**Kick-off memo: small servo motor for fast machine axes**

Builders of labelling, dispensing and small handling machines want a compact brushless servo motor for their existing 400 V drives. We plan 3,000 a year.

**Performance**
- 0.7 Nm continuous at standstill, 2.8 Nm peak, 10,000 rpm top speed.
- Shaft loads: 250 N radial at the middle of the shaft end and 100 N axial, either way. Bearings to last 8,000 h under both, at a mean 3,000 rpm.
- No holding brake.

**What it must fit**
- Mounting face 55 mm square, with a 40 j6 pilot 2.5 mm high and four M5 screws on a 63 mm circle, put in from the motor's side. The plate is metal.
- Shaft end 9 k6 x 20 mm, keyway for a 3 x 3 x 12 key, M3 centre thread. Hubs seat on a shoulder level with the mounting face.
- Customers' M23 cables: a power plug 28 mm across and a signal plug 26 mm across, both leaving rearward.
- The drive has a 560 V bus. It reads a two-pole resolver or a digital encoder, and a winding thermistor.

**Room and mass**
- At most 160 mm behind the mounting face and 70 mm above the shaft axis, without cables.
- Motors stand side by side at 62 mm pitch, cables fitted.
- At most 1.7 kg.

**Environment**
- 40 °C halls with dust and water jets: IP65 for the body. Insulation to IEC 60034 for this supply.

**Cost**
- Factory cost of €240, with tooling written off over three years.

**Our means**
- We wind, impregnate, machine, grind and assemble in house. Regular suppliers cover forging, sheet metal, every common casting method, plastics and rubber, sintering, profiles, springs, heat treatment, coating and circuit boards.

Please come back with a layout, the sums behind it and an honest list of what still needs testing.

## Design

## What the shaft end asks of the bearings

The bearings sit with their middles 11.5 and 105 mm behind the mounting face. The 250 N load acts 10 mm in front of it, so the front bearing carries 250 × 115 / 93.5 = 308 N and the rear one 58 N.

The front bearing also takes all axial load: 100 N, plus up to 50 N of spring preload when the shaft is pulled. Its equivalent load is 0.56 × 308 + 1.7 × 150 = 427 N. A 6001, rated at 5.1 kN, lasts (5,100/427)³ = 1,700 million turns, or 9,400 h at 3,000 rpm. The slimmer 6901, with the same bore and 2.9 kN, lasts about 1,700 h.

The front bearing is held both ways, by shoulders and retaining rings, and its outer ring is bonded in. The rear 6900 slides: over 93.5 mm, aluminium outgrows steel by about 0.1 mm per 100 K.

The shaft's most heavily stressed section is the 8.6 mm undercut at the shoulder. There, 250 N × 10 mm gives 40 MPa in bending; with peak torsion, and tripled for the notch, 170 MPa, where C45 endures about 250 MPa. Between the bearings it bows about 0.013 mm, reckoned as 12.3 mm thick throughout, against an air gap of 0.3 mm.

## Torque inside a 55 mm square

The stator core is 48 mm outside, 26.3 mm in the bore and 49 mm long. Then 0.7 Nm needs 0.7 / (2π × 0.01315² × 0.049) = 13 kPa of shear at the bore, reasonable without a fan.

Twelve single-tooth coils and eight poles keep the coil heads short: they stand 7 mm off the stack. The field runs at 667 Hz at full speed, so I take 0.35 mm sheet. With 0.5 mm, eddy losses double.

Cogging repeats every 15°. Two rows of magnets set 7.5° apart oppose each other's share.

Each phase has four coils of 68 turns, about 35 m of 0.355 mm wire and 6.1 Ω cold. At 1.4 A, hot, the loss is 3 × 1.4² × 8.5 = 50 W.

At 0.5 Nm/A the back EMF is 0.5 × 1,047 / √3 = 302 V at 10,000 rpm. With cold magnets and the winding's own drop I estimate 370 V. The bus can give 560 / √2 = 396 V.

Each 3.1 g magnet pulls outward with 38 N at full speed. A glass-epoxy sleeve 0.2 mm thick holds them at about 10 MPa, against 100 MPa or more for such tube.

## Main choices

| Question | Taken | Alternative | Why it loses |
|---|---|---|---|
| Frame | Extruded tube with cast ends | Die-cast cup with the flange in one | Even 1° of draft over 119 mm is 2.1 mm a side to bore away, where the finished wall beside the stator is 3.5 mm at the middle of each side; the die is also far larger |
| Feedback | Resolver | Digital encoder | Its electronics would sit in a housing that may reach 125 °C, and it costs more |
| Connectors | Elbows on top | Straight ones on the rear | About 30 mm on a 140 mm body breaks the 160 mm limit, and wires would tie down the cover |
| End parts | Die-cast, then turned | Milled from solid | Cored pockets would take machine time on each of 9,000 motors |

## One corner, two screws

The M5 mounting screws and the screws that hold the rear shield both need the housing's corners. I share them by length. Reliefs open the corners from the flange to 56 mm, for mounting screws, washers and key. Four M3 x 75 screws start at the reliefs' ends and run back through extruded holes into the shield. The flange has its own four M3 screws, sunk below the mounting face.

The housing bore steps from 48.4 to 48 to 47 mm from the rear, so one chucking cuts both registers and the stator's seat. That protects the air gap.

The stator is shrunk in with 0.08 mm of grip. At 125 °C the aluminium gives back 0.055 mm. The 0.025 mm left must cover tolerances still to be summed. A dowel in a notch backs the joint and sets the angle.

## Keeping 560 V off the iron

Each slot has a 0.25 mm PPSU liner standing 3 mm out of the stack at both ends, so the way from wire to iron there is 3.25 mm, and 3 mm round its lips. Wedges close the slots. Moulded insulators carry the coil heads, and the rear one holds 24 pins. A ring-shaped board joins the coils, so nobody splices wires by hand.

Three thermistor beads sit on coils of three different phases.

## Two plugs side by side

Plugs of 28 and 26 mm need 27 mm between centres. I set the receptacles 28 mm apart on a cast base, which leaves 1 mm. Leads drop through two bushed slots to keyed plugs: three phase leads to the board, two thermistor leads, and six resolver leads through a slot in the shield. The earth lead goes to a lug on the housing's bare seat. Two power contacts stay free.

## Materials and processes

| Pieces | Material | Process | What it asks of the shape |
|---|---|---|---|
| Housing | 6063-T6 | Extruded, sawn, bored, milled, painted | One section all along; bore steps open to the rear |
| Flange, shield, cover, connector base | A380 | Die-cast, machined | Draft, cored rooms |
| Lamination | M270-35A | Progressive die | Flat; 420,000 a year pay for the die |
| Slot liner | PPSU | Die-cut, folded hot | Constant section |
| Insulators, wedges, lead bushes | PPS-GF40 | Moulded | Draft, one parting face |
| Shaft | C45 | Turned, milled, hardened, ground | Centres, undercuts |
| Rotor cores | 11SMnPb30 | Sawn, milled, broached | Eight flats, one keyway |
| Resolver spacer | 11SMnPb30 | Turned | Plain ring |
| Balance rings | Brass C360 | Turned | Spare metal to cut |
| Resolver clamps | 301 spring steel | Stamped | Flat |
| Base gasket, label | Silicone, PET | Steel-rule die | Flat |
| Connection board | FR4 | Etched, four layers | Ring with notches |

Magnets, sleeve, bearings, seals, resolver, receptacles, inner plugs, pins, keys, dowels and screws are bought.

## Building it and opening it again

1. Bond the stack; add liners, insulators and pins; wind; add wedges, thermistors, board and sockets; impregnate.
2. Build the rotor from the front ring backwards. The sleeve goes on over the rear ring. Balance.
3. Put bearing, rotor, retaining rings and seal into the flange.
4. Heat the housing to 180 °C and lower it over the stator. At 160 K it opens by 0.18 mm.
5. Fit bushes, base and receptacles, and mate the phase and thermistor plugs through the open rear.
6. Fit the shield and its long screws, then guide the rotor in from the front. The 22 mm bearing passes the board's 26 mm bore.
7. Fit the resolver, turn its stator to trim the angle, clamp it, mate its plug and close the cover.

For service, the cover alone gives access to the resolver. The long screws come out only with the flange off, and the bonded front bearing needs heat.

## Check against the brief

| Target | Verdict |
|---|---|
| 0.7 Nm continuous | To be tested. The housing's sides, 0.026 m² at about 10 W/m²K, shed only 22 W at 85 K rise; the mounting plate must take most of the rest. Still needed: a heat sum with neighbours 7 mm away and the buyer's plate size, and a hot-surface sign on the label |
| 2.8 Nm peak | To be tested; the teeth begin to saturate there, and magnet corners come near their limit when hot; work out demagnetisation first, as it may ask for a hotter magnet grade |
| 10,000 rpm | To be tested; about 26 V of headroom leaves little torque at the top, and mains 10% low leaves no headroom: the coils need fewer turns |
| Shaft loads, 8,000 h | Met on rating life, 9,400 h at the front; grease life when hot to be worked out and tested |
| Mounting face, shaft end | Met, to the given sizes; but the pilot's bore lets only hubs under 25 mm across reach the shoulder; the buyer must say whether that suits |
| Cables | Met, with 1 mm between plugs: tight for fingers; if a trial fails, the receptacles must move apart |
| 160 mm length | Met, 143.5 mm to the power receptacle's rim |
| 70 mm height | Met, 62.5 mm |
| 62 mm pitch | Met, 55.5 mm wide with cables |
| 1.7 kg | Met by estimate, 1.4 kg; to be weighed |
| IP65, insulation | To be tested; O-rings and base gasket are squeezed by about a fifth; IEC 60034-1 asks 2 × 400 + 1,000 = 1,800 V of the winding |
| Drive inputs | Met: two-pole resolver and thermistors |
| No brake | Met; the shaft coasts without current |
| €240 | Not costed: parts, labour and tooling must be summed before release; served by the resolver, the profile and the cast ends |

design.py (build123d, millimetres) builds the pieces and their assembly, and ends with product, the parts list, where each made piece names the folder of its shop programs. Its other words: bodies: what moves as one, the first standing still; joins: how the copies of a body hold; joints: a tree, each at 0 in the pose drawn; cables: drawn only; order: each copy with the way it comes from, and how far; show: about six seconds of the product at work; in_place: wound, tied or threaded where it sits; yearly: how many are made in a year; spec: the ratings, loads, sizes and flows of such a product; drives: what moves each axis; tools: tool points with their payload. Part 1 of 2:

FILE: design.py
"""Brushless AC servo motor, frame 55: 0.7 Nm, 10,000 rpm, 12 teeth, 8 poles, resolver, two M23 receptacles.

Pieces on the motor's axis are built along their own z, which points to the rear, with y upward.
A size that ends in _AT is a station: its distance behind the mounting face.
"""

import math

from build123d import *


# Frame
FRAME = 55
AXIS_HEIGHT = FRAME / 2
CORNER_R = 4
REAR_CHAMFER, REAR_BLEND_R = 2.8, 1.5  # the clipped corners of shield and cover
HOUSING_AT, SHIELD_AT, COVER_AT, BODY_LENGTH = 5.5, 124.5, 130, 140
DRAFT, CORE_DRAFT = 1.5, 3  # die castings, outside and inside
LEAD_IN = 0.5
EDGE = 0.3  # a broken edge
SLIDE_FIT = 0.02  # the play of spigots and sliding seats

# Screws, by thread: pitch, clearance hole, and the ISO 4762 head's diameter, height and key
PITCH = {2: 0.4, 2.5: 0.45, 3: 0.5, 5: 0.8}
CLEARANCE = {2: 2.2, 2.5: 2.7, 3: 3.4}
CAP_HEAD = {2: (3.8, 2, 1.5), 3: (5.5, 3, 2.5)}
BODY_SCREW, SMALL_SCREW, CLAMP_SCREW, ROTOR_SCREW = 3, 2.5, 2, 5
LOCK_WASHER = (3.1, 5.6, 1)  # DIN 7980 for M3
TOOTHED_WASHER = (2.7, 5.5, 0.4)  # DIN 6798 A for M2.5, pressed flat
COUNTERBORE_D = 5.8
SUNK_HEAD_D = 6.72  # ISO 10642 M3
DRILL_POINT = 140

# Front flange: IEC 60072 face with a 40 j6 pilot and four holes for M5 on a 63 circle
PILOT_D, PILOT_HEIGHT = 40, 2.5
BOLT_CIRCLE, MOUNT_HOLE_D = 63, 5.5
FLANGE_SCREW_R, FLANGE_SCREW_ANGLE, FLANGE_SCREW_AT = 27, 30, 3.2
SEAL_D, SEAL_WIDTH, SEAL_AT = 25, 5, 0.3  # DIN 3760 shaft seal 12 x 25 x 5, behind the shoulder on which a hub seats
FLANGE_NECK_D = 23  # abutment of the bearing's outer ring
HUB_D, HUB_END_AT = 33.4, 19
POCKET_D, POCKET_AT, POCKET_R = 41.6, 3, 0.8  # cored ring between hub and spigot
RIBS, RIB_WIDTH, RIB_END_AT = 6, 2.4, 9

# The housing's bore steps down from the rear, so that one chucking cuts the shield's register, the stator's seat and the flange's register
REAR_BORE_D, BORE_D, FRONT_BORE_D = 48.4, 48, 47

# Spigots of shield and flange, with grooves for O-rings 45 x 1.5 and 44 x 1.5
SPIGOT_LENGTH = 5
GLAND_DEPTH, GLAND_WIDTH, GLAND_FROM, BODY_CORD = 1.2, 2, 1.5, 1.5

# Bearings 6001-2RS and 6900-2RS, both C3: bore, outside, width, and the inner ring's shoulder
FRONT_BEARING, FRONT_BEARING_AT = (12, 28, 8, 17.1), 7.5
REAR_BEARING, REAR_BEARING_AT = (10, 22, 6, 13.8), 102
FRONT_BEARING_END = FRONT_BEARING_AT + FRONT_BEARING[2]
REAR_BEARING_END = REAR_BEARING_AT + REAR_BEARING[2]
FRONT_SEAT_D, REAR_SEAT_D = FRONT_BEARING[1] + SLIDE_FIT, REAR_BEARING[1] + SLIDE_FIT  # H7; the front ring is bonded, the rear one slides
BORE_RING_D, BORE_RING_GROOVE, BORE_RING_THICK = 29.4, 1.3, 1.2  # DIN 472 28 x 1.2
SHAFT_RING_D, SHAFT_RING_GROOVE, SHAFT_RING_THICK = 11.5, 1.1, 1  # DIN 471 12 x 1
BORE_GROOVE_END, SHAFT_GROOVE_AT = FRONT_BEARING_END + BORE_RING_THICK, FRONT_BEARING_AT - SHAFT_RING_THICK  # the flanks that the rings bear on
WAVE_INSIDE, WAVE_THICK, WAVES, WAVE_GAP = 17.6, 0.3, 3, 10  # split by so many degrees: it springs out and clings in the seat
WAVE_FITTED, WAVE_FREE = 2, 3  # 40 N of preload, 30 to 50 N over the lengths' tolerances

# Housing: each side has a band of four grooves and a single one, turned round like a pinwheel
HOUSING_LENGTH = SHIELD_AT - HOUSING_AT
GROOVE_WIDTH, GROOVE_DEPTH, RIB_TIP_R = 1.3, 1.2, 0.4
GROOVES, GROOVE_FIRST, GROOVE_PITCH, SINGLE_GROOVE = 4, 9, 3, -17.3
COVE_R = 2.8
EXTRUDED_BORE_D = 45.5
RELIEF_WALL, RELIEF_END_AT = 16.8, 56
RELIEF_CENTRE, RELIEF_R = 23.7, 7.2  # its round floor clears an ISO 4762 M5 mounting screw with an ISO 7089 washer
TIE_OFFSET, TIE_LENGTH = 23.3, 75
SEAT_LENGTH, SEAT_HEIGHT = 29, 26  # flat for the connector base
BASE_AT = SHIELD_AT - SEAT_LENGTH / 2
FLANGE_THREAD, SEAT_THREAD = 9, 6  # depths
LEAD_HOLE, LEAD_HOLE_X, EARTH_X = (17, 9), 9, 18.5  # two slots, through which the plugs pass
BUSH_BORE, BUSH_LENGTH, BUSH_COLLAR_SIZE, BUSH_COLLAR, BUSH_PLAY, BUSH_EDGE_R = (15, 7), 4, (19, 11), 1, 0.1, 0.4  # a bush lines each slot
DOWEL_D, DOWEL_PLAY = 2, 0.1  # ISO 2338 m6
STATOR_DOWEL_AT, STATOR_DOWEL_LENGTH, STATOR_DOWEL_TIP = 76.5, 4, 23.1  # radial, under the label, in the notch of the stack
SHIELD_DOWEL_R, SHIELD_DOWEL_ANGLE, SHIELD_DOWEL_LENGTH, SHIELD_DOWEL_HOLE = 29, 232, 8, 5

# Stator: twelve tooth coils of 68 turns of 0.355 mm wire, four in series to a phase, in star
STACK_AT, SHEET, SHEETS = 30, 0.35, 140
STACK_LENGTH = SHEET * SHEETS  # stacked to this length within 0.2, varnish included: the count of sheets gives way
STACK_END = STACK_AT + STACK_LENGTH
STATOR_D, STATOR_BORE = BORE_D + 0.08, 26.3  # a shrink fit in the housing
NOTCH_WIDTH, NOTCH_FLOOR, NOTCH_R = DOWEL_D + DOWEL_PLAY, STATOR_DOWEL_TIP - 0.2, 0.3
TEETH, TOOTH_WIDTH, PHASES = 12, 3.4, 3
TOOTH_ANGLE = 360 / TEETH
SLOT_OPENING, SLOT_NECK, SLOT_TOP, SLOT_FLOOR = 1.8, 13.9, 14.4, 21.2  # along the slot's middle
SLOT_FLOOR_R, SLOT_TIP_R = 0.5, 0.2
PEG_TEETH, PEG_R, PEG_HOLE_D, PEG_D, PEG_LENGTH = (0, 5, 7), 21.7, 1.6, 1.4, 2.5  # unevenly spaced: the insulators go on one way only

# Insulation for 400 V: the way from wire to iron is 3 mm round the liner's lips and 3.25 mm round its ends
LINER_THICK, LINER_OVERHANG, LINER_LIP, LINER_FOLD_R, LINER_PLAY = 0.25, 3, 1.65, 0.25, 0.02
LINER_LENGTH, LINING = STACK_LENGTH + 2 * LINER_OVERHANG, LINER_PLAY + LINER_THICK
WEDGE_BACK, WEDGE_NOSE, WEDGE_PLAY = 15.4, 14.1, 0.05  # along the slot's middle
INSULATOR_D, INSULATOR_WALL_D, INSULATOR_HEIGHT, MOULD_DRAFT = 45.8, 43.2, 8.5, 0.8
PAD_HEIGHT, PAD_EDGE_R = LINER_OVERHANG + 1, 0.75
POST_FROM, POST_HEAD = 13.3, (5.7, 6.8)  # the head's width at the bore and at the coil
COIL_FROM, COIL_TO, COIL_BUILD, COIL_GAP = 15.5, 20.9, 3, 1.2  # the gap is the winding needle's way, and parts the phases
COIL_TOP_AT = STACK_END + PAD_HEIGHT + COIL_BUILD
THERMISTOR, THERMISTOR_R, THERMISTOR_TEETH = (3, 8, 2.4), 18.8, (1, 5, 9)  # a sleeved bead on one coil of each phase

# Terminals: each coil is wrapped on two pins, 2.6 mm clear of each other, and a ring-shaped board joins the pins
COIL_PIN_D, COIL_PIN_LENGTH, COIL_PIN_DEPTH, COIL_PIN_GRIP, COIL_PIN_X, COIL_PIN_Y = 1, 8, 3, 0.03, 14.4, 1.8
BOARD_AT, BOARD_D, BOARD_BORE, BOARD_THICK, BOARD_HOLE_D = STACK_END + 11, 46.4, 26, 1.6, 1.2
BOARD_KEY_ANGLE, BOARD_KEY_WIDTH, BOARD_KEY_FROM, BOARD_PLAY, BOARD_NOTCH_R = 180, 3, 21.3, 0.2, 0.5

# Inner plugs: poles, pitch, width, thickness, length, and how much of that lies in the socket
PHASE_PLUG, SENSOR_PLUG, RESOLVER_PLUG = (3, 3.96, 12, 5, 10, 6), (2, 2, 5, 2.8, 7, 5), (6, 1.25, 9.3, 2.8, 5, 3.5)
PLUG_WALL, PLUG_FLOOR, PLUG_KEY, PLUG_TAIL = 0.7, 2, 0.8, BOARD_THICK + 1
PHASE_PLUG_ANGLE, PHASE_PLUG_R, SENSOR_PLUG_ANGLE, SENSOR_PLUG_R, RESOLVER_PLUG_R = 115, 18.8, 75, 20.6, 11

# Rotor: two rows of eight crowned magnets, 7.5 degrees apart against cogging
POLES, ROWS, SKEW = 8, 2, 7.5
CORE_FLATS, CORE_BORE, CORE_LENGTH = 20, 13, STACK_LENGTH / ROWS
MAGNET_WIDTH, MAGNET_CROWN, MAGNET_EDGE = 8.2, 2.5, 1.2  # as wide as the flats, so that neighbours locate each other; all within 0.05
MAGNET_LENGTH, MAGNET_CHAMFER = CORE_LENGTH - 0.3, 0.2  # within 0.1
MAGNET_BOND, SLEEVE_BOND = 0.05, 0.1  # the epoxy under the magnets and over their crowns
SLEEVE_BORE, SLEEVE_WALL, SLEEVE_LAP = CORE_FLATS + 2 * (MAGNET_BOND + MAGNET_CROWN + SLEEVE_BOND), 0.2, 2
RING_D, RING_WIDTH, REAR_RING_BORE = SLEEVE_BORE - 0.06, 4, 12.5
CORE_KEY, RESOLVER_KEY = (3, 36, 1.8, 1.4), (2, 6, 1.2, 1)  # DIN 6885 A: width and height, length, depth in the shaft, depth in the hub

# Resolver, size 15: 1.450 inch outside, 0.375 inch bore, two clamp grooves
RESOLVER_D, RESOLVER_BORE, RESOLVER_LENGTH, RESOLVER_AT = 36.83, 9.52, 16, 116
RESOLVER_GROOVE_D, RESOLVER_GROOVE_WIDTH, RESOLVER_RIM = 34.3, 2, 2.4
RESOLVER_ROTOR_D, RESOLVER_GAP = 20.4, 0.3
RESOLVER_END = RESOLVER_AT + RESOLVER_LENGTH
CLAMP_AT = RESOLVER_END - RESOLVER_RIM - RESOLVER_GROOVE_WIDTH
CLAMP_LEDGE_D, CLAMP_FLOOR_AT = 44.4, CLAMP_AT - 0.5  # each clamp bridges from the ledge to the groove's flank, clear of the floor
CLAMPS, CLAMP_ANGLE, CLAMP_SCREW_R, CLAMP_THREAD = 3, 5, 20.6, 4.3
CLAMP_FROM, CLAMP_TO, CLAMP_WIDTH, CLAMP_THICK, CLAMP_CORNER_R = 17.4, 23.2, 7, 1.2, 1
SPACER_D, SPACER_BORE = 13, 9.6
ROTOR_WASHER = (5.3, 15, 2)  # DIN 7349 for M5

# Shaft: end 9 k6 x 20 with a DIN 6885 keyway for a key 3 x 3 x 12 and a DIN 332 centre hole M3
K_FIT, PRESS_FIT = 0.005, 0.03  # the middle of k5 and k6 at these sizes; the grip of cores and rings
SHAFT_END_D, SHAFT_END_LENGTH, SHAFT_END_EDGE = 9 + K_FIT, 20, 0.8
KEYWAY_WIDTH, KEYWAY_DEPTH, KEYWAY_LENGTH, KEYWAY_AT = 3, 1.8, 12, -11
KEYWAY_ANGLE = 8
CENTRE_D, CENTRE_THREAD = 4.6, 9
SEAL_TRACK_D, SEAL_TRACK_END = FRONT_BEARING[0] - 0.04, SHAFT_GROOVE_AT + SHAFT_RING_GROOVE / 2  # induction hardened and ground; the bearing slips over it
FRONT_JOURNAL_D, REAR_JOURNAL_D = FRONT_BEARING[0] + K_FIT, REAR_BEARING[0] + K_FIT  # k5
COLLAR_D, CORE_SEAT_D, RING_SEAT_D, WAIST_D = 15, CORE_BORE + PRESS_FIT, REAR_RING_BORE + PRESS_FIT, 12.3
COLLAR_END, CORE_SEAT_END, RING_SEAT_END = STACK_AT - RING_WIDTH, STACK_END - 3, STACK_END + RING_WIDTH  # a core finds its key before the seat grips it
CORE_KEY_AT, RESOLVER_KEY_AT = STACK_END - LEAD_IN - CORE_KEY[1] / 2, RESOLVER_AT + 1 + RESOLVER_KEY[1] / 2
RESOLVER_SEAT_D = RESOLVER_BORE - SLIDE_FIT
SHAFT_TAIL_AT = RESOLVER_END - 1  # short of the resolver's face, so that the washer bears on its hub
REAR_CENTRE_D, ROTOR_THREAD = 6.5, 9
UNDERCUT_WIDTH, UNDERCUT_DEPTH = 1.1, 0.2  # for the grinding wheel at each shoulder

# Rear shield: a cone reaches forward into the housing and carries bearing and resolver
SHIELD_THICK = COVER_AT - SHIELD_AT
NOSE_D, NOSE_AT, CONE_AT, TUBE_D, TUBE_ROOT_R = 28, 100, 108, 42, 0.8
SPRING_SEAT_AT = REAR_BEARING_END + WAVE_FITTED
RESOLVER_POCKET_D = RESOLVER_D + SLIDE_FIT
SHIELD_NECK_D, WEB_END_AT, CAVITY_D, CAVITY_MOUTH_D = 17, 113, 27, 33.5
RECESS_D, REBATE_D, REBATE_DEPTH, COVER_CORD = 50, 52.7, 0.8, 1  # for an O-ring 50 x 1
LEAD_SLOT_ANGLE, LEAD_SLOT_WIDTH, LEAD_SLOT_FROM, LEAD_SLOT_TO, LEAD_SLOT_CORNER_R = 65, 12.5, 14.5, 22, 2

# Rear cover
COVER_THICK, COVER_EDGE_R = BODY_LENGTH - COVER_AT, 1
COVER_WALL, COVER_ROOM_D, COVER_ROOM_R = 2, 47.6, 1.5
COVER_LIP_D, COVER_LIP_LENGTH = RECESS_D - 2 * SLIDE_FIT, 2
COVER_SCREW_R, COVER_SCREW_ANGLE, COVER_SCREW_SUNK = 29, 38, 3
COVER_POCKET, COVER_POCKET_DEPTH = (8.4, 4.4), 6.5  # cores the corners out

# Connector base and gaskets; heights are above the axis
BASE_LENGTH, BASE_THICK, BASE_CORNER_R, BASE_EDGE_R = 28.5, 4, 3, 1
STOP_D, STOP_HEIGHT, STOP_ROOT_R, STOP_PLAY = 5.5, 1.2, 0.3, 0.4  # the base stands on a stop round each of its screws
BASE_GASKET_FREE = 1.5  # squeezed by a fifth to the stops' height
GASKET_FREE, GASKET_FITTED = 0.6, 0.5  # the receptacles' own gaskets
WINDOW_WIDTH, WINDOW_R, WINDOW_ROOT_R = 7, 3, 0.8
BASE_SCREW_X, BASE_SCREW_Y = 18, 7.5  # under the connectors' feet, inside both gaskets
BASE_HEIGHT = SEAT_HEIGHT + STOP_HEIGHT
FOOT_HEIGHT = BASE_HEIGHT + BASE_THICK + GASKET_FITTED
LUG_D, LUG_THICK, LUG_REACH, LUG_BARREL_D, LUG_HEIGHT = 5.5, 0.8, 4.3, 2.6, 7

# M23 x 1 angled receptacles on 25 mm flanges; lengths run rearward from the elbow's middle
CONNECTOR_X = 14  # leaves 1 mm between cable plugs of 28 and 26 mm
FOOT, FOOT_THICK, FOOT_HOLES = 25, 2, 19.8
ELBOW, ELBOW_FACE, ELBOW_HEIGHT, ELBOW_EDGE_R, SCALLOP_DEPTH = 22, 10, 29.5, 0.8, 0.9
BARREL_HEIGHT, NECK_D, COLLAR_RING_D, COLLAR_FROM, COLLAR_TO = 18.5, 20, 24.5, 13.5, 19.5
ELBOW_BORE_D, NECK_BORE_D, SOCKET_D, SOCKET_FROM = 16, 13, 22, 16
MOUTH_D, MOUTH_BORE, POWER_END, SIGNAL_END = 23, 20, 32.5, 28.5
INSERT_THICK, PIN_TAIL, PIN_TAIL_STEP, PIN_SET_BACK = 5, 1.5, 0.15, 2
INSERT_BACK_D, INSERT_BACK_FROM, CHAMBER_DEPTH = 15, 13, 4  # the power insert reaches into the neck, and each crimp barrel lies that deep in it, away from the earthed shell
POWER_PIN_FROM, SIGNAL_PIN_FROM = INSERT_BACK_FROM + CHAMBER_DEPTH, SOCKET_FROM - PIN_TAIL
POWER_PIN_D, SIGNAL_PIN_D, PIN_CIRCLE_R, INNER_PIN_R = 2, 1, 5.3, 2.1
EARTH_PIN_LEAD, EARTH_STRAP = 1.5, (0.5, 3)  # the earth contact makes first, and its strap bears on the shell

# Rating label, on the right side
LABEL_FROM, LABEL_LENGTH, LABEL_TOP, LABEL_HEIGHT, LABEL_THICK, LABEL_CORNER_R = 73, 51, 7.5, 31, 0.3, 1


def tan(degrees):
    return math.tan(math.radians(degrees))


def polar(radius, degrees):
    return radius * math.cos(math.radians(degrees)), radius * math.sin(math.radians(degrees))


def ring_of(count, radius, first=0):
    return [polar(radius, first + 360 * k / count) for k in range(count)]


def corners(x, y):
    return [(x, y), (-x, y), (-x, -y), (x, -y)]


def rotated(x, y, degrees):
    c, s = polar(1, degrees)
    return x * c - y * s, x * s + y * c


def poles_of(plug):
    poles, pitch = plug[:2]
    return [(k - (poles - 1) / 2) * pitch for k in range(poles)]


MOUNT_HOLES = ring_of(4, BOLT_CIRCLE / 2, 45)
FLANGE_SCREWS = ring_of(4, FLANGE_SCREW_R, FLANGE_SCREW_ANGLE)
TIE_SCREWS = corners(TIE_OFFSET, TIE_OFFSET)
COVER_SCREWS = ring_of(4, COVER_SCREW_R, COVER_SCREW_ANGLE)
CLAMP_SCREWS = ring_of(CLAMPS, CLAMP_SCREW_R, CLAMP_ANGLE)
BASE_SCREWS = corners(BASE_SCREW_X, BASE_SCREW_Y)
FOOT_SCREWS = [(side * CONNECTOR_X + x, y) for side in (1, -1) for x, y in corners(FOOT_HOLES / 2, FOOT_HOLES / 2)]
POWER_PINS = dict(zip((4, 2, 1, 6, 5), ring_of(5, PIN_CIRCLE_R, 90)))  # by their numbers; the third contact, in the middle, is the earth
SIGNAL_PINS = [*ring_of(9, PIN_CIRCLE_R, 90), *ring_of(3, INNER_PIN_R, 90)]
LEAD_HOLES = [(LEAD_HOLE_X, 0), (-LEAD_HOLE_X, 0)]
SHIELD_DOWEL = polar(SHIELD_DOWEL_R, SHIELD_DOWEL_ANGLE)
PEGS = [polar(PEG_R, tooth * TOOTH_ANGLE) for tooth in PEG_TEETH]
COIL_PINS = [rotated(COIL_PIN_X, side * COIL_PIN_Y, tooth * TOOTH_ANGLE) for tooth in range(TEETH) for side in (-1, 1)]  # each coil's start, then its finish
PHASE_PINS = [rotated(PHASE_PLUG_R, y, PHASE_PLUG_ANGLE) for y in poles_of(PHASE_PLUG)]


# Sketches and tools that several pieces use

def outline(points, plane=Plane.XY):
    """A closed figure through (x, y) corners; a third number rounds that corner."""
    with BuildSketch(plane) as figure:
        Polygon(*[point[:2] for point in points], align=None)
        for x, y, radius in (point for point in points if len(point) == 3):
            fillet(figure.vertices().sort_by_distance((x, y, 0))[0], radius)
    return figure.sketch


def half_section(points):
    """The section of a turned shape, through (radius, z) corners."""
    return outline(points, Plane.XZ)


def tap_drill(thread):
    return thread - PITCH[thread]


def drill_depth(thread, depth):
    """How deep the tap drill goes at its full diameter, for a blind thread of that depth."""
    return depth + 2 * PITCH[thread]


def point_length(diameter):
    return diameter / 2 / tan(DRILL_POINT / 2)


def tapped_hole(thread, depth):
    """A blind tapped hole from z = 0 downward."""
    core, floor = tap_drill(thread), -drill_depth(thread, depth)
    with BuildPart() as hole:
        revolve(half_section([(0, 0), (thread / 2, 0), (thread / 2, -depth), (core / 2, -depth), (core / 2, floor), (0, floor - point_length(core))]), Axis.Z)
    return hole.part


def flange_outline():
    return outline([(x, y, CORNER_R) for x, y in corners(FRAME / 2, FRAME / 2)])


def rear_outline():
    with BuildSketch() as figure:
        Rectangle(FRAME, FRAME)
        chamfer(figure.vertices(), REAR_CHAMFER)
        fillet(figure.vertices(), REAR_BLEND_R)
    return figure.sketch


def frame_plate(figure, widest_at, thickness):
    """A die-cast plate that narrows with its draft; the sign of the thickness gives its side."""
    with BuildPart() as plate:
        with BuildSketch(Plane.XY.offset(widest_at)):
            add(figure)
        extrude(amount=thickness, taper=DRAFT)
    return plate.part


def spigot(bore, face, way):
    """(radius, z) from the face that bears on the housing, over the O-ring's groove, to the spigot's end."""
    r, gland = (bore - SLIDE_FIT) / 2, bore / 2 - GLAND_DEPTH
    steps = [(r, 0), (r, GLAND_FROM), (gland, GLAND_FROM), (gland, GLAND_FROM + GLAND_WIDTH), (r, GLAND_FROM + GLAND_WIDTH),
             (r, SPIGOT_LENGTH - LEAD_IN), (r - LEAD_IN, SPIGOT_LENGTH)]
    return [(radius, face + way * z) for radius, z in steps]


def hub_keyway(bore, key):
    """Its section, toward +x."""
    width, _, _, depth = key
    return outline([(0, -width / 2), (bore / 2 + depth, -width / 2), (bore / 2 + depth, width / 2), (0, width / 2)])


def tube(bore, outside, length, edge=0):
    with BuildPart() as piece:
        with BuildSketch():
            Circle(outside / 2)
            Circle(bore / 2, mode=Mode.SUBTRACT)
        extrude(amount=length)
        if edge:
            chamfer(piece.edges().filter_by(GeomType.CIRCLE), edge)
    return piece.part


def solid_pin(d, length):
    with BuildPart() as pin:
        Cylinder(d / 2, length, align=(Align.CENTER, Align.CENTER, Align.MIN))
        chamfer(pin.edges().filter_by(GeomType.CIRCLE), d / 10)
    return pin.part


# Frame

def flange_pocket():
    """The cored room round the flange's bearing hub, less its ribs."""
    top, spigot_end = HUB_END_AT + 2, HOUSING_AT + SPIGOT_LENGTH
    hub = lambda z: HUB_D / 2 + (HUB_END_AT - z) * tan(CORE_DRAFT)
    rim = lambda z: POCKET_D / 2 + (z - spigot_end) * tan(CORE_DRAFT)
    with BuildPart() as pocket:
        revolve(half_section([(hub(POCKET_AT), POCKET_AT), (rim(POCKET_AT), POCKET_AT), (rim(top), top), (hub(top), top)]), Axis.Z)
        with BuildSketch(Plane.XY.offset(POCKET_AT)):
            with PolarLocations((HUB_D + POCKET_D) / 4, RIBS):
                Rectangle(POCKET_D - HUB_D, RIB_WIDTH)
        extrude(amount=RIB_END_AT - POCKET_AT, taper=CORE_DRAFT, mode=Mode.SUBTRACT)
        roots = pocket.edges().filter_by_position(Axis.Z, POCKET_AT, RIB_END_AT - 1)
        rib_ends = pocket.edges().filter_by(GeomType.CIRCLE).filter_by_position(Axis.Z, RIB_END_AT - 1, RIB_END_AT + 1)
        fillet(roots + rib_ends, POCKET_R)
    return pocket.part


def make_front_flange():
    """Origin: the middle of the mounting face."""
    pilot, seal, neck, seat = PILOT_D / 2, SEAL_D / 2, FLANGE_NECK_D / 2, FRONT_SEAT_D / 2
    spigot_end, groove, groove_end = HOUSING_AT + SPIGOT_LENGTH, BORE_GROOVE_END - BORE_RING_GROOVE, BORE_GROOVE_END
    with BuildPart() as flange:
        add(frame_plate(flange_outline(), HOUSING_AT, -HOUSING_AT))
        chamfer(flange.edges().group_by(Axis.Z)[0], EDGE)
        revolve(half_section([(0, -PILOT_HEIGHT), (pilot - EDGE, -PILOT_HEIGHT), (pilot, EDGE - PILOT_HEIGHT), (pilot, HOUSING_AT), *spigot(FRONT_BORE_D, HOUSING_AT, 1),
                              (pilot, spigot_end), (pilot, HUB_END_AT), (0, HUB_END_AT)]), Axis.Z)
        add(flange_pocket(), mode=Mode.SUBTRACT)
        revolve(half_section([(0, -PILOT_HEIGHT), (seal + EDGE, -PILOT_HEIGHT), (seal, EDGE - PILOT_HEIGHT), (seal, SEAL_AT + SEAL_WIDTH), (neck, SEAL_AT + SEAL_WIDTH),
                              (neck, FRONT_BEARING_AT), (seat, FRONT_BEARING_AT), (seat, groove), (BORE_RING_D / 2, groove),
                              (BORE_RING_D / 2, groove_end), (seat, groove_end), (seat, HUB_END_AT - LEAD_IN), (seat + LEAD_IN, HUB_END_AT), (0, HUB_END_AT)]),
                Axis.Z, mode=Mode.SUBTRACT)
        with Locations(*[Pos(x, y) * Rot(180, 0, 0) for x, y in MOUNT_HOLES]):
            CounterSinkHole(MOUNT_HOLE_D / 2, MOUNT_HOLE_D / 2 + EDGE, HOUSING_AT, 90)
        with Locations(*[Pos(x, y) * Rot(180, 0, 0) for x, y in FLANGE_SCREWS]):
            CounterBoreHole(CLEARANCE[BODY_SCREW] / 2, COUNTERBORE_D / 2, FLANGE_SCREW_AT, HOUSING_AT)
    return flange.part


def housing_section():
    """The extruded profile."""
    half = FRAME / 2
    grooves = [SINGLE_GROOVE, *(GROOVE_FIRST + k * GROOVE_PITCH for k in range(GROOVES))]
    with BuildSketch() as section:
        Rectangle(FRAME, FRAME)
        with Locations(*corners(half, half)):
            Circle(COVE_R, mode=Mode.SUBTRACT)
        with PolarLocations(0, 4), Locations(*[(x, half) for x in grooves]):
            SlotOverall(2 * GROOVE_DEPTH, GROOVE_WIDTH, rotation=90, mode=Mode.SUBTRACT)
        fillet([v for v in section.vertices() if math.isclose(max(abs(v.X), abs(v.Y)), half)], RIB_TIP_R)
        Circle(EXTRUDED_BORE_D / 2, mode=Mode.SUBTRACT)
        with Locations(*TIE_SCREWS):
            Circle(CLEARANCE[BODY_SCREW] / 2, mode=Mode.SUBTRACT)
    return section.sketch


def housing_bore():
    """(radius, z) from the rear face: the shield's register, the stator's seat with its lead-in and shoulder, and the flange's register."""
    rear, seat, front = REAR_BORE_D / 2, BORE_D / 2, FRONT_BORE_D / 2
    shoulder, seat_end = STACK_AT - HOUSING_AT, STACK_END - HOUSING_AT
    return [(rear + LEAD_IN, HOUSING_LENGTH), (rear, HOUSING_LENGTH - LEAD_IN), (rear, seat_end + 3 * LEAD_IN), (seat, seat_end + LEAD_IN), (seat, shoulder), (front, shoulder)]


def make_housing():
    """Origin: the middle of the front face."""
    front = FRONT_BORE_D / 2
    seat = Plane((0, SEAT_HEIGHT, BASE_AT - HOUSING_AT), x_dir=(-1, 0, 0), z_dir=(0, 1, 0))
    with BuildPart() as housing:
        extrude(housing_section(), amount=HOUSING_LENGTH)
        revolve(half_section([(0, HOUSING_LENGTH), *housing_bore(), (front, LEAD_IN), (front + LEAD_IN, 0), (0, 0)]), Axis.Z, mode=Mode.SUBTRACT)
        # reliefs, for the mounting screws and their key
        with BuildSketch():
            with PolarLocations(0, 4):
                add(outline([(RELIEF_WALL, RELIEF_CENTRE), (RELIEF_CENTRE, RELIEF_WALL), (FRAME, RELIEF_WALL), (RELIEF_WALL, FRAME)]))
            with Locations(*corners(RELIEF_CENTRE, RELIEF_CENTRE)):
                Circle(RELIEF_R)
        extrude(amount=RELIEF_END_AT - HOUSING_AT, mode=Mode.SUBTRACT)
        with Locations(*[Pos(x, y) * Rot(180, 0, 0) for x, y in FLANGE_SCREWS]):
            add(tapped_hole(BODY_SCREW, FLANGE_THREAD), mode=Mode.SUBTRACT)
        with BuildSketch(seat):
            Rectangle(FRAME + 2, SEAT_LENGTH)
        extrude(amount=FRAME / 2, mode=Mode.SUBTRACT)
        for size, depth in ((LEAD_HOLE, SEAT_HEIGHT / 2), (BUSH_COLLAR_SIZE, BUSH_COLLAR)):
            with BuildSketch(seat), Locations(*LEAD_HOLES):
                SlotOverall(*size, rotation=90)
            extrude(amount=-depth, mode=Mode.SUBTRACT)
        with Locations(seat), Locations(*BASE_SCREWS, (EARTH_X, 0)):
            add(tapped_hole(BODY_SCREW, SEAT_THREAD), mode=Mode.SUBTRACT)
        # dowels, for stator and shield
        with Locations(Pos(-FRAME / 2, 0, STATOR_DOWEL_AT - HOUSING_AT) * Rot(0, -90, 0), Pos(*SHIELD_DOWEL, HOUSING_LENGTH)):
            Hole(DOWEL_D / 2, SHIELD_DOWEL_HOLE)
    return housing.part


def shield_cone():
    """(radius, z) along the shield's cast outside, from its nose to the spigot."""
    spigot_end = -SPIGOT_LENGTH
    cone_from, cone_to = CONE_AT - SHIELD_AT, RESOLVER_AT - SHIELD_AT
    return [(NOSE_D / 2, NOSE_AT - SHIELD_AT), (NOSE_D / 2 + (CONE_AT - NOSE_AT) * tan(CORE_DRAFT), cone_from),
            (TUBE_D / 2 - (spigot_end - cone_to) * tan(CORE_DRAFT), cone_to), (TUBE_D / 2, spigot_end, TUBE_ROOT_R)]


def shield_lead_slot():
    """The cored way beside the resolver's pocket. It runs straight through the cone, and passes the resolver's plug before the resolver is in."""
    with BuildPart() as slot:
        with BuildSketch(Plane.XY.offset(SHIELD_THICK + 1).rotated((0, 0, LEAD_SLOT_ANGLE))):
            with Locations(((LEAD_SLOT_FROM + LEAD_SLOT_TO) / 2, 0)):
                RectangleRounded(LEAD_SLOT_TO - LEAD_SLOT_FROM, LEAD_SLOT_WIDTH, LEAD_SLOT_CORNER_R)
        extrude(amount=CONE_AT - COVER_AT - 1, taper=CORE_DRAFT)
    return slot.part


def make_rear_shield():
    """Origin: the middle of the face that bears on the housing."""
    nose, spring, web, shoulder, floor, ledge = (station - SHIELD_AT for station in (NOSE_AT, SPRING_SEAT_AT, WEB_END_AT, RESOLVER_AT, CLAMP_FLOOR_AT, CLAMP_AT))
    seat, neck, pocket, recess = REAR_SEAT_D / 2, SHIELD_NECK_D / 2, RESOLVER_POCKET_D / 2, RECESS_D / 2
    with BuildPart() as shield:
        add(frame_plate(rear_outline(), SHIELD_THICK, -SHIELD_THICK))
        revolve(half_section([(0, 0), *spigot(REAR_BORE_D, 0, -1), *shield_cone()[::-1], (0, nose)]), Axis.Z)
        revolve(half_section([(0, nose), (seat + LEAD_IN, nose), (seat, nose + LEAD_IN), (seat, spring), (neck, spring),
                              (neck, web), (CAVITY_D / 2, web), (CAVITY_MOUTH_D / 2, shoulder), (pocket, shoulder),
                              (pocket, floor - EDGE), (pocket + EDGE, floor), (CLAMP_LEDGE_D / 2, floor), (CLAMP_LEDGE_D / 2, ledge), (recess, ledge),
                              (recess, SHIELD_THICK - REBATE_DEPTH), (REBATE_D / 2, SHIELD_THICK - REBATE_DEPTH), (REBATE_D / 2, SHIELD_THICK), (0, SHIELD_THICK)]),
                Axis.Z, mode=Mode.SUBTRACT)
        add(shield_lead_slot(), mode=Mode.SUBTRACT)
        with BuildSketch():
            with Locations(*TIE_SCREWS, *COVER_SCREWS):
                Circle(BODY_SCREW / 2)
            with Locations(SHIELD_DOWEL):
                Circle((DOWEL_D + DOWEL_PLAY) / 2)
        extrude(amount=SHIELD_THICK, mode=Mode.SUBTRACT)
        with Locations(*[(x, y, floor) for x, y in CLAMP_SCREWS]):
            add(tapped_hole(CLAMP_SCREW, CLAMP_THREAD), mode=Mode.SUBTRACT)
    return shield.part


def cover_rooms():
    """What the die's core forms in the cover: the room for the resolver's screw and clamps, and a pocket in each corner."""
    floor, mouth = COVER_THICK - COVER_WALL, -COVER_LIP_LENGTH - 1
    wall = lambda z: COVER_ROOM_D / 2 - (z + COVER_LIP_LENGTH) * tan(CORE_DRAFT)
    length, width = COVER_POCKET
    with BuildPart() as rooms:
        revolve(half_section([(0, mouth), (wall(mouth), mouth), (wall(floor), floor, COVER_ROOM_R), (0, floor)]), Axis.Z)
        with BuildSketch(Plane.XY.offset(-1)):
            with PolarLocations(0, 4), Locations((TIE_OFFSET - (length - width) / 2, TIE_OFFSET)):
                SlotOverall(length, width)
        extrude(amount=COVER_POCKET_DEPTH + 1, taper=CORE_DRAFT)
    return rooms.part


def cover_shell():
    with BuildPart() as shell:
        add(frame_plate(rear_outline(), 0, COVER_THICK))
        fillet(shell.edges().group_by(Axis.Z)[-1], COVER_EDGE_R)
    return shell.part


def make_rear_cover():
    """Origin: the middle of the sealing face."""
    lip = COVER_LIP_D / 2
    with BuildPart() as cover:
        add(cover_shell())
        revolve(half_section([(0, 0), (lip, 0), (lip, EDGE - COVER_LIP_LENGTH), (lip - EDGE, -COVER_LIP_LENGTH), (0, -COVER_LIP_LENGTH)]), Axis.Z)
        add(cover_rooms(), mode=Mode.SUBTRACT)
        with Locations(*[(x, y, COVER_THICK) for x, y in COVER_SCREWS]):
            CounterBoreHole(CLEARANCE[BODY_SCREW] / 2, COUNTERBORE_D / 2, COVER_SCREW_SUNK, COVER_THICK)
    return cover.part


def base_windows():
    """Each lies over a lead bush, and reaches out to the place of the earth screw."""
    inner, outer, end = LEAD_HOLE_X - BUSH_BORE[1] / 2, LEAD_HOLE_X + BUSH_BORE[1] / 2, CONNECTOR_X + ELBOW_BORE_D / 2
    side = [(inner, BUSH_BORE[0] / 2, WINDOW_R), (outer, BUSH_BORE[0] / 2, WINDOW_R), (outer, WINDOW_WIDTH / 2, WINDOW_ROOT_R), (end, WINDOW_WIDTH / 2, WINDOW_R)]
    with BuildSketch() as windows:
        with PolarLocations(0, 2):
            add(outline([*((x, -y, r) for x, y, r in side), *side[::-1]]))
    return windows.sketch


def base_blank():
    """The connector base as cast."""
    with BuildPart() as blank:
        with BuildSketch():
            RectangleRounded(FRAME, BASE_LENGTH, BASE_CORNER_R)
        extrude(amount=BASE_THICK, taper=DRAFT)
        fillet(blank.edges().group_by(Axis.Z)[-1], BASE_EDGE_R)
        with BuildSketch():
            with Locations(*BASE_SCREWS):
                Circle(STOP_D / 2)
        extrude(amount=-STOP_HEIGHT, taper=CORE_DRAFT)
        fillet([wire.edge() for wire in blank.faces().filter_by(Plane.XY).group_by(Axis.Z)[1][0].inner_wires()], STOP_ROOT_R)
        extrude(base_windows(), amount=BASE_THICK, taper=-CORE_DRAFT, mode=Mode.SUBTRACT)
    return blank.part


def make_connector_base():
    """Origin: the middle of the face on the gasket."""
    with BuildPart() as base:
        add(base_blank())
        with Locations(*[(x, y, BASE_THICK) for x, y in BASE_SCREWS]):
            CounterSinkHole(CLEARANCE[BODY_SCREW] / 2, SUNK_HEAD_D / 2, BASE_THICK + STOP_HEIGHT, 90)
        with Locations(*FOOT_SCREWS):
            Hole(SMALL_SCREW / 2)
    return base.part


def gasket_openings():
    """Each takes a window and the two stops beside it."""
    with BuildSketch() as openings:
        add(base_windows())
        with Locations((BASE_SCREW_X, 0), (-BASE_SCREW_X, 0)):
            SlotCenterToCenter(2 * BASE_SCREW_Y, STOP_D + 2 * STOP_PLAY, rotation=90)
    return openings.sketch


def make_base_gasket():
    """At its free thickness. It laps over the collars of the lead bushes and keeps them down."""
    with BuildPart() as gasket:
        with BuildSketch():
            RectangleRounded(FRAME, BASE_LENGTH, BASE_CORNER_R)
            add(gasket_openings(), mode=Mode.SUBTRACT)
        extrude(amount=BASE_GASKET_FREE)
    return gasket.part


def make_rating_label():
    with BuildPart() as label:
        with BuildSketch():
            RectangleRounded(LABEL_LENGTH, LABEL_HEIGHT, LABEL_CORNER_R)
        extrude(amount=LABEL_THICK)
    return label.part


# Stator

def slot_half_width(along):
    """From the slot's middle to the tooth's flank."""
    return along * tan(TOOTH_ANGLE / 2) - TOOTH_WIDTH / 2 / math.cos(math.radians(TOOTH_ANGLE / 2))


def slot_corners():
    """One slot about the x axis, running out into the bore."""
    side = [(STATOR_BORE / 2 - 1, SLOT_OPENING / 2), (SLOT_NECK, SLOT_OPENING / 2, SLOT_TIP_R),
            (SLOT_TOP, slot_half_width(SLOT_TOP), SLOT_TIP_R), (SLOT_FLOOR, slot_half_width(SLOT_FLOOR), SLOT_FLOOR_R)]
    return [*((x, -y, *r) for x, y, *r in side), *side[::-1]]


def notch_corners():
    """The notch for the housing's dowel, behind the tooth at -x, running out of the rim."""
    half, out = NOTCH_WIDTH / 2, STATOR_D / 2 + 0.5
    return [(-out, -half), (-NOTCH_FLOOR, -half, NOTCH_R), (-NOTCH_FLOOR, half, NOTCH_R), (-out, half)]


def make_stator_lamination():
    """The three small holes take the stacking pins, and then the insulators' pegs."""
    with BuildPart() as sheet:
        with BuildSketch():
            Circle(STATOR_D / 2)
            Circle(STATOR_BORE / 2, mode=Mode.SUBTRACT)
            with PolarLocations(0, TEETH, TOOTH_ANGLE / 2):
                add(outline(slot_corners()), mode=Mode.SUBTRACT)
            add(outline(notch_corners()), mode=Mode.SUBTRACT)
            with Locations(*PEGS):
                Circle(PEG_HOLE_D / 2, mode=Mode.SUBTRACT)
        extrude(amount=SHEET)
    return sheet.part


FLANK_ANGLE = TOOTH_ANGLE / 2
SHOE_ANGLE = math.degrees(math.atan2(slot_half_width(SLOT_TOP) - SLOT_OPENING / 2, SLOT_TOP - SLOT_NECK))


def slot_knee(inset):
    """Where flank and shoe meet, that far inside the slot."""
    x, y = polar(inset / math.cos(math.radians((SHOE_ANGLE - FLANK_ANGLE) / 2)), (SHOE_ANGLE + FLANK_ANGLE) / 2 - 90)
    return SLOT_TOP + x, slot_half_width(SLOT_TOP) + y


def slot_heel(inset):
    """Where flank and floor meet, that far inside the slot."""
    return SLOT_FLOOR - inset, slot_half_width(SLOT_FLOOR) - inset / tan(45 - FLANK_ANGLE / 2)


def make_slot_liner():
    """The film springs open in its slot. Its lips turn in under the tooth tips, stand out past them, and give way to the winding needle.
    Origin: the motor's axis, at the liner's front end; the slot lies along x."""
    knee, outer_r = Vector(slot_knee(LINER_PLAY)), LINER_FOLD_R + LINER_THICK
    lip = knee - Vector(polar(LINER_LIP, SHOE_ANGLE))
    edge = lip + Vector(polar(LINER_THICK, SHOE_ANGLE - 90))
    side = [(*slot_heel(LINER_PLAY), outer_r), (knee.X, knee.Y, outer_r), (lip.X, lip.Y), (edge.X, edge.Y), (*slot_knee(LINING), LINER_FOLD_R), (*slot_heel(LINING), LINER_FOLD_R)]
    with BuildPart() as liner:
        extrude(outline([*side, *((x, -y, *r) for x, y, *r in side[::-1])]), amount=LINER_LENGTH, dir=(0, 0, 1))
    return liner.part


def make_slot_wedge():
    """Fills the slot's mouth up to the coils, and laps 2 mm of the liner on each side. Origin: the middle of its back; x runs along the slot, z to the bore."""
    x, y = slot_knee(LINING + WEDGE_PLAY)
    side = [(y + (WEDGE_BACK - x) * tan(FLANK_ANGLE), 0), (y, WEDGE_BACK - x, EDGE), (y - (x - WEDGE_NOSE) * tan(SHOE_ANGLE), WEDGE_BACK - WEDGE_NOSE)]
    with BuildPart() as wedge:
        extrude(outline([*side, *((-u, v, *r) for u, v, *r in side[::-1])], Plane.YZ), amount=LINER_LENGTH / 2, both=True)
        with BuildSketch():  # a lead-in at each end
            Rectangle(LINER_LENGTH, 2 * side[0][0] + LEAD_IN)
            chamfer(vertices(), 2 * LEAD_IN)
        extrude(amount=WEDGE_BACK - WEDGE_NOSE, mode=Mode.INTERSECT)
    return wedge.part


def coil_bed(wall_height):
    """What both insulators have: the outer wall, a pad on each tooth, and three pegs. Origin: the middle of the face on the stack."""
    lean = wall_height * tan(MOULD_DRAFT)
    outside, inside = INSULATOR_D / 2, INSULATOR_WALL_D / 2
    foot, top = TOOTH_WIDTH / 2, TOOTH_WIDTH / 2 - PAD_HEIGHT * tan(MOULD_DRAFT)
    with BuildPart() as pad:
        extrude(outline([(-foot, 0), (foot, 0), (top, PAD_HEIGHT, PAD_EDGE_R), (-top, PAD_HEIGHT, PAD_EDGE_R)], Plane.YZ.offset(COIL_PIN_X)), amount=inside + 0.5 - COIL_PIN_X)
    with BuildPart() as bed:
        revolve(half_section([(inside, 0), (outside, 0), (outside - lean, wall_height), (inside + lean, wall_height)]), Axis.Z)
        with PolarLocations(0, TEETH):
            add(pad.part)
        with BuildSketch(), Locations(*PEGS):
            Circle(PEG_D / 2)
        extrude(amount=-PEG_LENGTH)
    return bed.part


def post_feet():
    with BuildSketch() as feet:
        with PolarLocations((POST_FROM + COIL_FROM) / 2, TEETH):
            Rectangle(COIL_FROM - POST_FROM, TOOTH_WIDTH)
    return feet.sketch


def post_heads():
    inner, outer = (width / 2 for width in POST_HEAD)
    with BuildSketch() as heads:
        with PolarLocations(0, TEETH):
            add(outline([(POST_FROM, -inner), (COIL_FROM, -outer), (COIL_FROM, outer), (POST_FROM, inner)]))
    return heads.sketch


def make_end_insulator():
    """At the front. The coils lie over its pads, between the posts and the outer wall; the wedges go in between the posts."""
    with BuildPart() as insulator:
        add(coil_bed(INSULATOR_HEIGHT))
        extrude(post_feet(), amount=INSULATOR_HEIGHT, taper=MOULD_DRAFT)
    return insulator.part


def make_terminal_insulator():
    """At the rear. The posts' heads stop liners and wedges and hold the coils' pins; the wall carries the board, which a lug clocks."""
    seat = BOARD_AT - STACK_END
    with BuildPart() as insulator:
        add(coil_bed(seat))
        extrude(post_feet(), amount=LINER_OVERHANG)
        with BuildSketch(Plane.XY.offset(LINER_OVERHANG)):
            add(post_heads())
        extrude(amount=INSULATOR_HEIGHT - LINER_OVERHANG, taper=MOULD_DRAFT)
        with Locations(*[(x, y, INSULATOR_HEIGHT) for x, y in COIL_PINS]):
            Hole((COIL_PIN_D - COIL_PIN_GRIP) / 2, COIL_PIN_DEPTH)
        with BuildSketch(Plane.XY.offset(seat)):
            Circle(INSULATOR_D / 2 - seat * tan(MOULD_DRAFT))
            Circle(INSULATOR_WALL_D / 2 + seat * tan(MOULD_DRAFT), mode=Mode.SUBTRACT)
            Rectangle(INSULATOR_D, BOARD_KEY_WIDTH, BOARD_KEY_ANGLE, align=(Align.MIN, Align.CENTER), mode=Mode.INTERSECT)
        extrude(amount=BOARD_THICK)
    return insulator.part


def make_coil():
    """The envelope of one tooth's winding. Origin: the motor's axis, at the middle of the stack; the tooth points along x."""
    width, length, corner = TOOTH_WIDTH + 2 * LINING, STACK_LENGTH + 2 * PAD_HEIGHT, PAD_EDGE_R + LINING
    floor, (c, s) = SLOT_FLOOR - LINING, polar(1, FLANK_ANGLE)
    side = [(COIL_FROM, COIL_FROM * tan(FLANK_ANGLE) - COIL_GAP / 2 / c), rotated(floor, -COIL_GAP / 2, FLANK_ANGLE), (COIL_TO, (floor - COIL_TO * c) / s)]
    with BuildPart() as coil:
        with BuildSketch(Plane.YZ.offset(COIL_FROM)):
            RectangleRounded(width + 2 * COIL_BUILD, length + 2 * COIL_BUILD, corner + COIL_BUILD)
            RectangleRounded(width, length, corner, mode=Mode.SUBTRACT)
        extrude(amount=COIL_TO - COIL_FROM)
        extrude(outline([*((x, -y) for x, y in side), *side[::-1]]), amount=length, both=True, mode=Mode.INTERSECT)
    return coil.part


def make_thermistor():
    """One bead of the triplet, in its double sleeve."""
    with BuildPart() as sensor:
        Box(*THERMISTOR, align=(Align.CENTER, Align.CENTER, Align.MIN))
        fillet(sensor.edges().group_by(Axis.Z)[-1], 1)
    return sensor.part


def make_coil_pin():
    return solid_pin(COIL_PIN_D, COIL_PIN_LENGTH)


def board_outline():
    """With notches for the insulator's lug and the sensor's socket."""
    width, thick = (size + 2 * PLUG_WALL for size in SENSOR_PLUG[2:4])
    notches = ((BOARD_KEY_ANGLE, BOARD_KEY_FROM, BOARD_KEY_WIDTH + 2 * BOARD_PLAY), (SENSOR_PLUG_ANGLE, SENSOR_PLUG_R - thick / 2, width + 2 * BOARD_PLAY))
    with BuildSketch() as figure:
        Circle(BOARD_D / 2)
        Circle(BOARD_BORE / 2, mode=Mode.SUBTRACT)
        for angle, floor, across in notches:
            with PolarLocations(floor, 1, angle):
                RectangleRounded(BOARD_BORE, across, BOARD_NOTCH_R, align=(Align.MIN, Align.CENTER), mode=Mode.SUBTRACT)
    return figure.sketch


def make_connection_board():
    """Puts each phase's four coils in series, and closes the star."""
    with BuildPart() as board:
        extrude(board_outline(), amount=BOARD_THICK)
        with Locations(*COIL_PINS, *PHASE_PINS):
            Hole(BOARD_HOLE_D / 2)
    return board.part


# Inner plugs and sockets. They mate along z, and their poles lie along y; a clipped corner keys them.

def plug_section(plug):
    x, y = plug[3] / 2, plug[2] / 2
    return outline([(x, -y), (x, y), (PLUG_KEY - x, y), (-x, y - PLUG_KEY), (-x, -y)])


def make_plug(plug):
    with BuildPart() as housing:
        extrude(plug_section(plug), amount=plug[4])
        chamfer(housing.edges().group_by(Axis.Z)[0], EDGE)
    return housing.part


def make_socket(plug, tails=False):
    _, _, width, thick, _, depth = plug
    with BuildPart() as socket:
        with BuildSketch():
            RectangleRounded(thick + 2 * PLUG_WALL, width + 2 * PLUG_WALL, EDGE)
        extrude(amount=PLUG_FLOOR + depth)
        with BuildSketch(Plane.XY.offset(PLUG_FLOOR)):
            add(plug_section(plug))
        extrude(amount=depth, mode=Mode.SUBTRACT)
        if tails:
            with BuildSketch(), Locations(*[(0, y) for y in poles_of(plug)]):
                Circle(COIL_PIN_D / 2)
            extrude(amount=-PLUG_TAIL)
    return socket.part

# Rotor

def shaft_steps():
    """(radius, z) along the shaft, without its grooves."""
    end, track, front, collar, core = SHAFT_END_D / 2, SEAL_TRACK_D / 2, FRONT_JOURNAL_D / 2, COLLAR_D / 2, CORE_SEAT_D / 2
    ring, waist, rear, resolver = RING_SEAT_D / 2, WAIST_D / 2, REAR_JOURNAL_D / 2, RESOLVER_SEAT_D / 2
    tip, step = -SHAFT_END_LENGTH, SEAL_TRACK_END
    return [(end - SHAFT_END_EDGE, tip), (end, tip + SHAFT_END_EDGE), (end, 0), (track - LEAD_IN, 0), (track, LEAD_IN), (track, step), (front, step), (front, FRONT_BEARING_END),
            (collar, FRONT_BEARING_END), (collar, COLLAR_END), (core, COLLAR_END), (core, CORE_SEAT_END), (ring, CORE_SEAT_END + 2 * LEAD_IN),
            (ring, RING_SEAT_END), (waist, RING_SEAT_END + 2 * LEAD_IN), (waist, REAR_BEARING_AT), (rear, REAR_BEARING_AT), (rear, REAR_BEARING_END - 2 * LEAD_IN), (resolver, REAR_BEARING_END - EDGE),
            (resolver, SHAFT_TAIL_AT - EDGE), (resolver - EDGE, SHAFT_TAIL_AT)]


# (root diameter, from, width): the retaining ring's groove and the undercuts ahead of the collar, then those behind it
FRONT_GROOVES = [(SHAFT_END_D - 2 * UNDERCUT_DEPTH, -UNDERCUT_WIDTH, UNDERCUT_WIDTH),
                 (SHAFT_RING_D, SHAFT_GROOVE_AT, SHAFT_RING_GROOVE),
                 (FRONT_BEARING[0] - 2 * UNDERCUT_DEPTH, FRONT_BEARING_END - UNDERCUT_WIDTH, UNDERCUT_WIDTH)]
REAR_GROOVES = [(CORE_BORE - 2 * UNDERCUT_DEPTH, COLLAR_END, UNDERCUT_WIDTH),
                (REAR_BEARING[0] - 2 * UNDERCUT_DEPTH, REAR_BEARING_AT, UNDERCUT_WIDTH)]
# (middle, length, width, radius of the floor), all in one line: for the coupling, the cores and the resolver
KEYWAYS = [(KEYWAY_AT, KEYWAY_LENGTH, KEYWAY_WIDTH, SHAFT_END_D / 2 - KEYWAY_DEPTH),
           (CORE_KEY_AT, CORE_KEY[1], CORE_KEY[0], CORE_BORE / 2 - CORE_KEY[2]),
           (RESOLVER_KEY_AT, RESOLVER_KEY[1], RESOLVER_KEY[0], RESOLVER_SEAT_D / 2 - RESOLVER_KEY[2])]


def make_shaft():
    """Origin: the shoulder behind the shaft end, level with the mounting face. The outer keyway stays empty until a coupling is fitted."""
    tip = -SHAFT_END_LENGTH
    with BuildPart() as shaft:
        revolve(half_section([(0, tip + CENTRE_D / 2 / tan(30)), (CENTRE_D / 2, tip), *shaft_steps(),
                              (REAR_CENTRE_D / 2, SHAFT_TAIL_AT), (0, SHAFT_TAIL_AT - REAR_CENTRE_D / 2 / tan(30))]), Axis.Z)
        for root, start, width in FRONT_GROOVES + REAR_GROOVES:
            revolve(half_section([(root / 2, start), (COLLAR_D, start), (COLLAR_D, start + width), (root / 2, start + width)]), Axis.Z, mode=Mode.SUBTRACT)
        with Locations(Pos(0, 0, tip) * Rot(180, 0, 0)):
            add(tapped_hole(BODY_SCREW, CENTRE_THREAD), mode=Mode.SUBTRACT)
        with Locations((0, 0, SHAFT_TAIL_AT)):
            add(tapped_hole(ROTOR_SCREW, ROTOR_THREAD), mode=Mode.SUBTRACT)
        for middle, length, width, floor in KEYWAYS:
            with BuildSketch(Plane((0, floor, middle), x_dir=(0, 0, 1), z_dir=(0, 1, 0))):
                SlotOverall(length, width)
            extrude(amount=width, mode=Mode.SUBTRACT)
    return shaft.part


def make_key(key):
    """Origin: the middle of its underside."""
    width, length = key[:2]
    with BuildPart() as bar:
        with BuildSketch():
            SlotOverall(length, width)
        extrude(amount=width)
    return bar.part


def make_rotor_core():
    """One flat for each magnet; the bore is pressed on the shaft. The keyway lies half the skew off a flat, and the second core goes on end for end."""
    with BuildPart() as core:
        with BuildSketch():
            RegularPolygon(CORE_FLATS / 2, POLES, major_radius=False, rotation=180 / POLES)
            Circle(CORE_BORE / 2, mode=Mode.SUBTRACT)
        extrude(amount=CORE_LENGTH)
        chamfer(core.edges().filter_by(GeomType.CIRCLE), LEAD_IN)
        with BuildSketch(), PolarLocations(0, 1, SKEW / 2):
            add(hub_keyway(CORE_BORE, CORE_KEY))
        extrude(amount=CORE_LENGTH, mode=Mode.SUBTRACT)
    return core.part


def make_balance_ring():
    """Closes the rows of magnets, carries the sleeve's end and takes the balancing cuts."""
    return tube(CORE_BORE, RING_D, RING_WIDTH, EDGE)


def make_rear_balance_ring():
    """Goes on after the magnets. It stands higher than their crowns, and its chamfer leads the sleeve over them."""
    return tube(REAR_RING_BORE, RING_D, RING_WIDTH, EDGE)


def make_resolver_spacer():
    """The rotor screw clamps the resolver's rotor through it, against the rear bearing."""
    return tube(SPACER_BORE, SPACER_D, RESOLVER_AT - REAR_BEARING_END, EDGE)


def make_magnet():
    """Origin: the middle of the glued face's front edge; the crown points along x."""
    half = MAGNET_WIDTH / 2
    with BuildPart() as magnet:
        with BuildSketch():
            with BuildLine():
                Polyline((MAGNET_EDGE, half), (0, half), (0, -half), (MAGNET_EDGE, -half))
                ThreePointArc((MAGNET_EDGE, -half), (MAGNET_CROWN, 0), (MAGNET_EDGE, half))
            make_face()
        extrude(amount=MAGNET_LENGTH, dir=(0, 0, 1))
        chamfer(magnet.edges().filter_by(GeomType.CIRCLE), MAGNET_CHAMFER)
    return magnet.part


def make_rotor_sleeve():
    return tube(SLEEVE_BORE, SLEEVE_BORE + 2 * SLEEVE_WALL, STACK_LENGTH + 2 * SLEEVE_LAP)


# Resolver. The keys and dowels phase it to magnets and winding; what their play leaves is trimmed by turning its stator under the clamps.

def clamp_corners():
    """About the clamp's screw; the tongue points to -x."""
    tongue, heel, half = CLAMP_FROM - CLAMP_SCREW_R, CLAMP_TO - CLAMP_SCREW_R, CLAMP_WIDTH / 2
    return [(x, y, CLAMP_CORNER_R) for x, y in ((tongue, -half), (heel, -half), (heel, half), (tongue, half))]


def make_resolver_clamp():
    with BuildPart() as clamp:
        extrude(outline(clamp_corners()), amount=CLAMP_THICK)
        Hole(CLEARANCE[CLAMP_SCREW] / 2)
    return clamp.part


def make_resolver_stator():
    with BuildPart() as stator:
        add(tube(RESOLVER_ROTOR_D + 2 * RESOLVER_GAP, RESOLVER_D, RESOLVER_LENGTH, LEAD_IN))
        with Locations((0, 0, RESOLVER_RIM), (0, 0, CLAMP_AT - RESOLVER_AT)):
            add(tube(RESOLVER_GROOVE_D, RESOLVER_D + 1, RESOLVER_GROOVE_WIDTH), mode=Mode.SUBTRACT)
    return stator.part


def make_resolver_rotor():
    with BuildPart() as rotor:
        add(tube(RESOLVER_BORE, RESOLVER_ROTOR_D, RESOLVER_LENGTH, EDGE))
        extrude(hub_keyway(RESOLVER_BORE, RESOLVER_KEY), amount=RESOLVER_LENGTH, mode=Mode.SUBTRACT)
    return rotor.part


# Receptacles. The elbow stands on its foot; mouth, insert and pins are built along z from the elbow's middle.

def make_elbow():
    half, face, screw = ELBOW / 2, ELBOW_FACE / 2, FOOT_HOLES / 2
    hollow = (half + face) / 2 - SCALLOP_DEPTH / math.sqrt(2)
    barrel = Plane((0, 0, BARREL_HEIGHT), x_dir=(1, 0, 0), z_dir=(0, 1, 0))
    ring, waist = COLLAR_RING_D / 2, MOUTH_D / 2
    with BuildSketch() as scallop:
        with BuildLine():
            ThreePointArc((half, face), (hollow, hollow), (face, half))
            Polyline((face, half), (half, half), (half, face))
        make_face()
    with BuildPart() as collar:
        revolve(half_section([(0, 0), (NECK_D / 2, 0), (NECK_D / 2, COLLAR_FROM), (ring, COLLAR_FROM, 0.4), (ring, COLLAR_FROM + 2, 0.4), (waist, COLLAR_FROM + 2),
                              (waist, COLLAR_FROM + 3), (ring, COLLAR_FROM + 3, 0.4), (ring, COLLAR_TO, 0.8), (0, COLLAR_TO)]), Axis.Z)
    with BuildPart() as way:
        revolve(half_section([(0, 0), (NECK_BORE_D / 2, 0), (NECK_BORE_D / 2, INSERT_BACK_FROM), (INSERT_BACK_D / 2, INSERT_BACK_FROM), (INSERT_BACK_D / 2, SOCKET_FROM),
                              (SOCKET_D / 2, SOCKET_FROM), (SOCKET_D / 2, COLLAR_TO), (0, COLLAR_TO)]), Axis.Z)
    with BuildPart() as elbow:
        with BuildSketch():
            Rectangle(ELBOW, ELBOW)
            with PolarLocations(0, 4):
                add(scallop.sketch, mode=Mode.SUBTRACT)
        extrude(amount=ELBOW_HEIGHT)
        fillet(elbow.edges().group_by(Axis.Z)[-1], ELBOW_EDGE_R)
        with Locations(barrel):
            add(collar.part)
        with BuildSketch():  # room for the screws and their driver, beside the neck
            with Locations((screw, screw), (-screw, screw)):
                Circle(2.8)
        extrude(amount=ELBOW_HEIGHT, mode=Mode.SUBTRACT)
        with BuildSketch():
            RectangleRounded(FOOT, FOOT, FOOT / 2 - screw)
            with Locations(*corners(screw, screw)):
                Circle(CLEARANCE[SMALL_SCREW] / 2, mode=Mode.SUBTRACT)
        extrude(amount=FOOT_THICK)
        Cylinder(ELBOW_BORE_D / 2, ELBOW_HEIGHT - 2.5, align=(Align.CENTER, Align.CENTER, Align.MIN), mode=Mode.SUBTRACT)
        with Locations(barrel):
            add(way.part, mode=Mode.SUBTRACT)
    return elbow.part
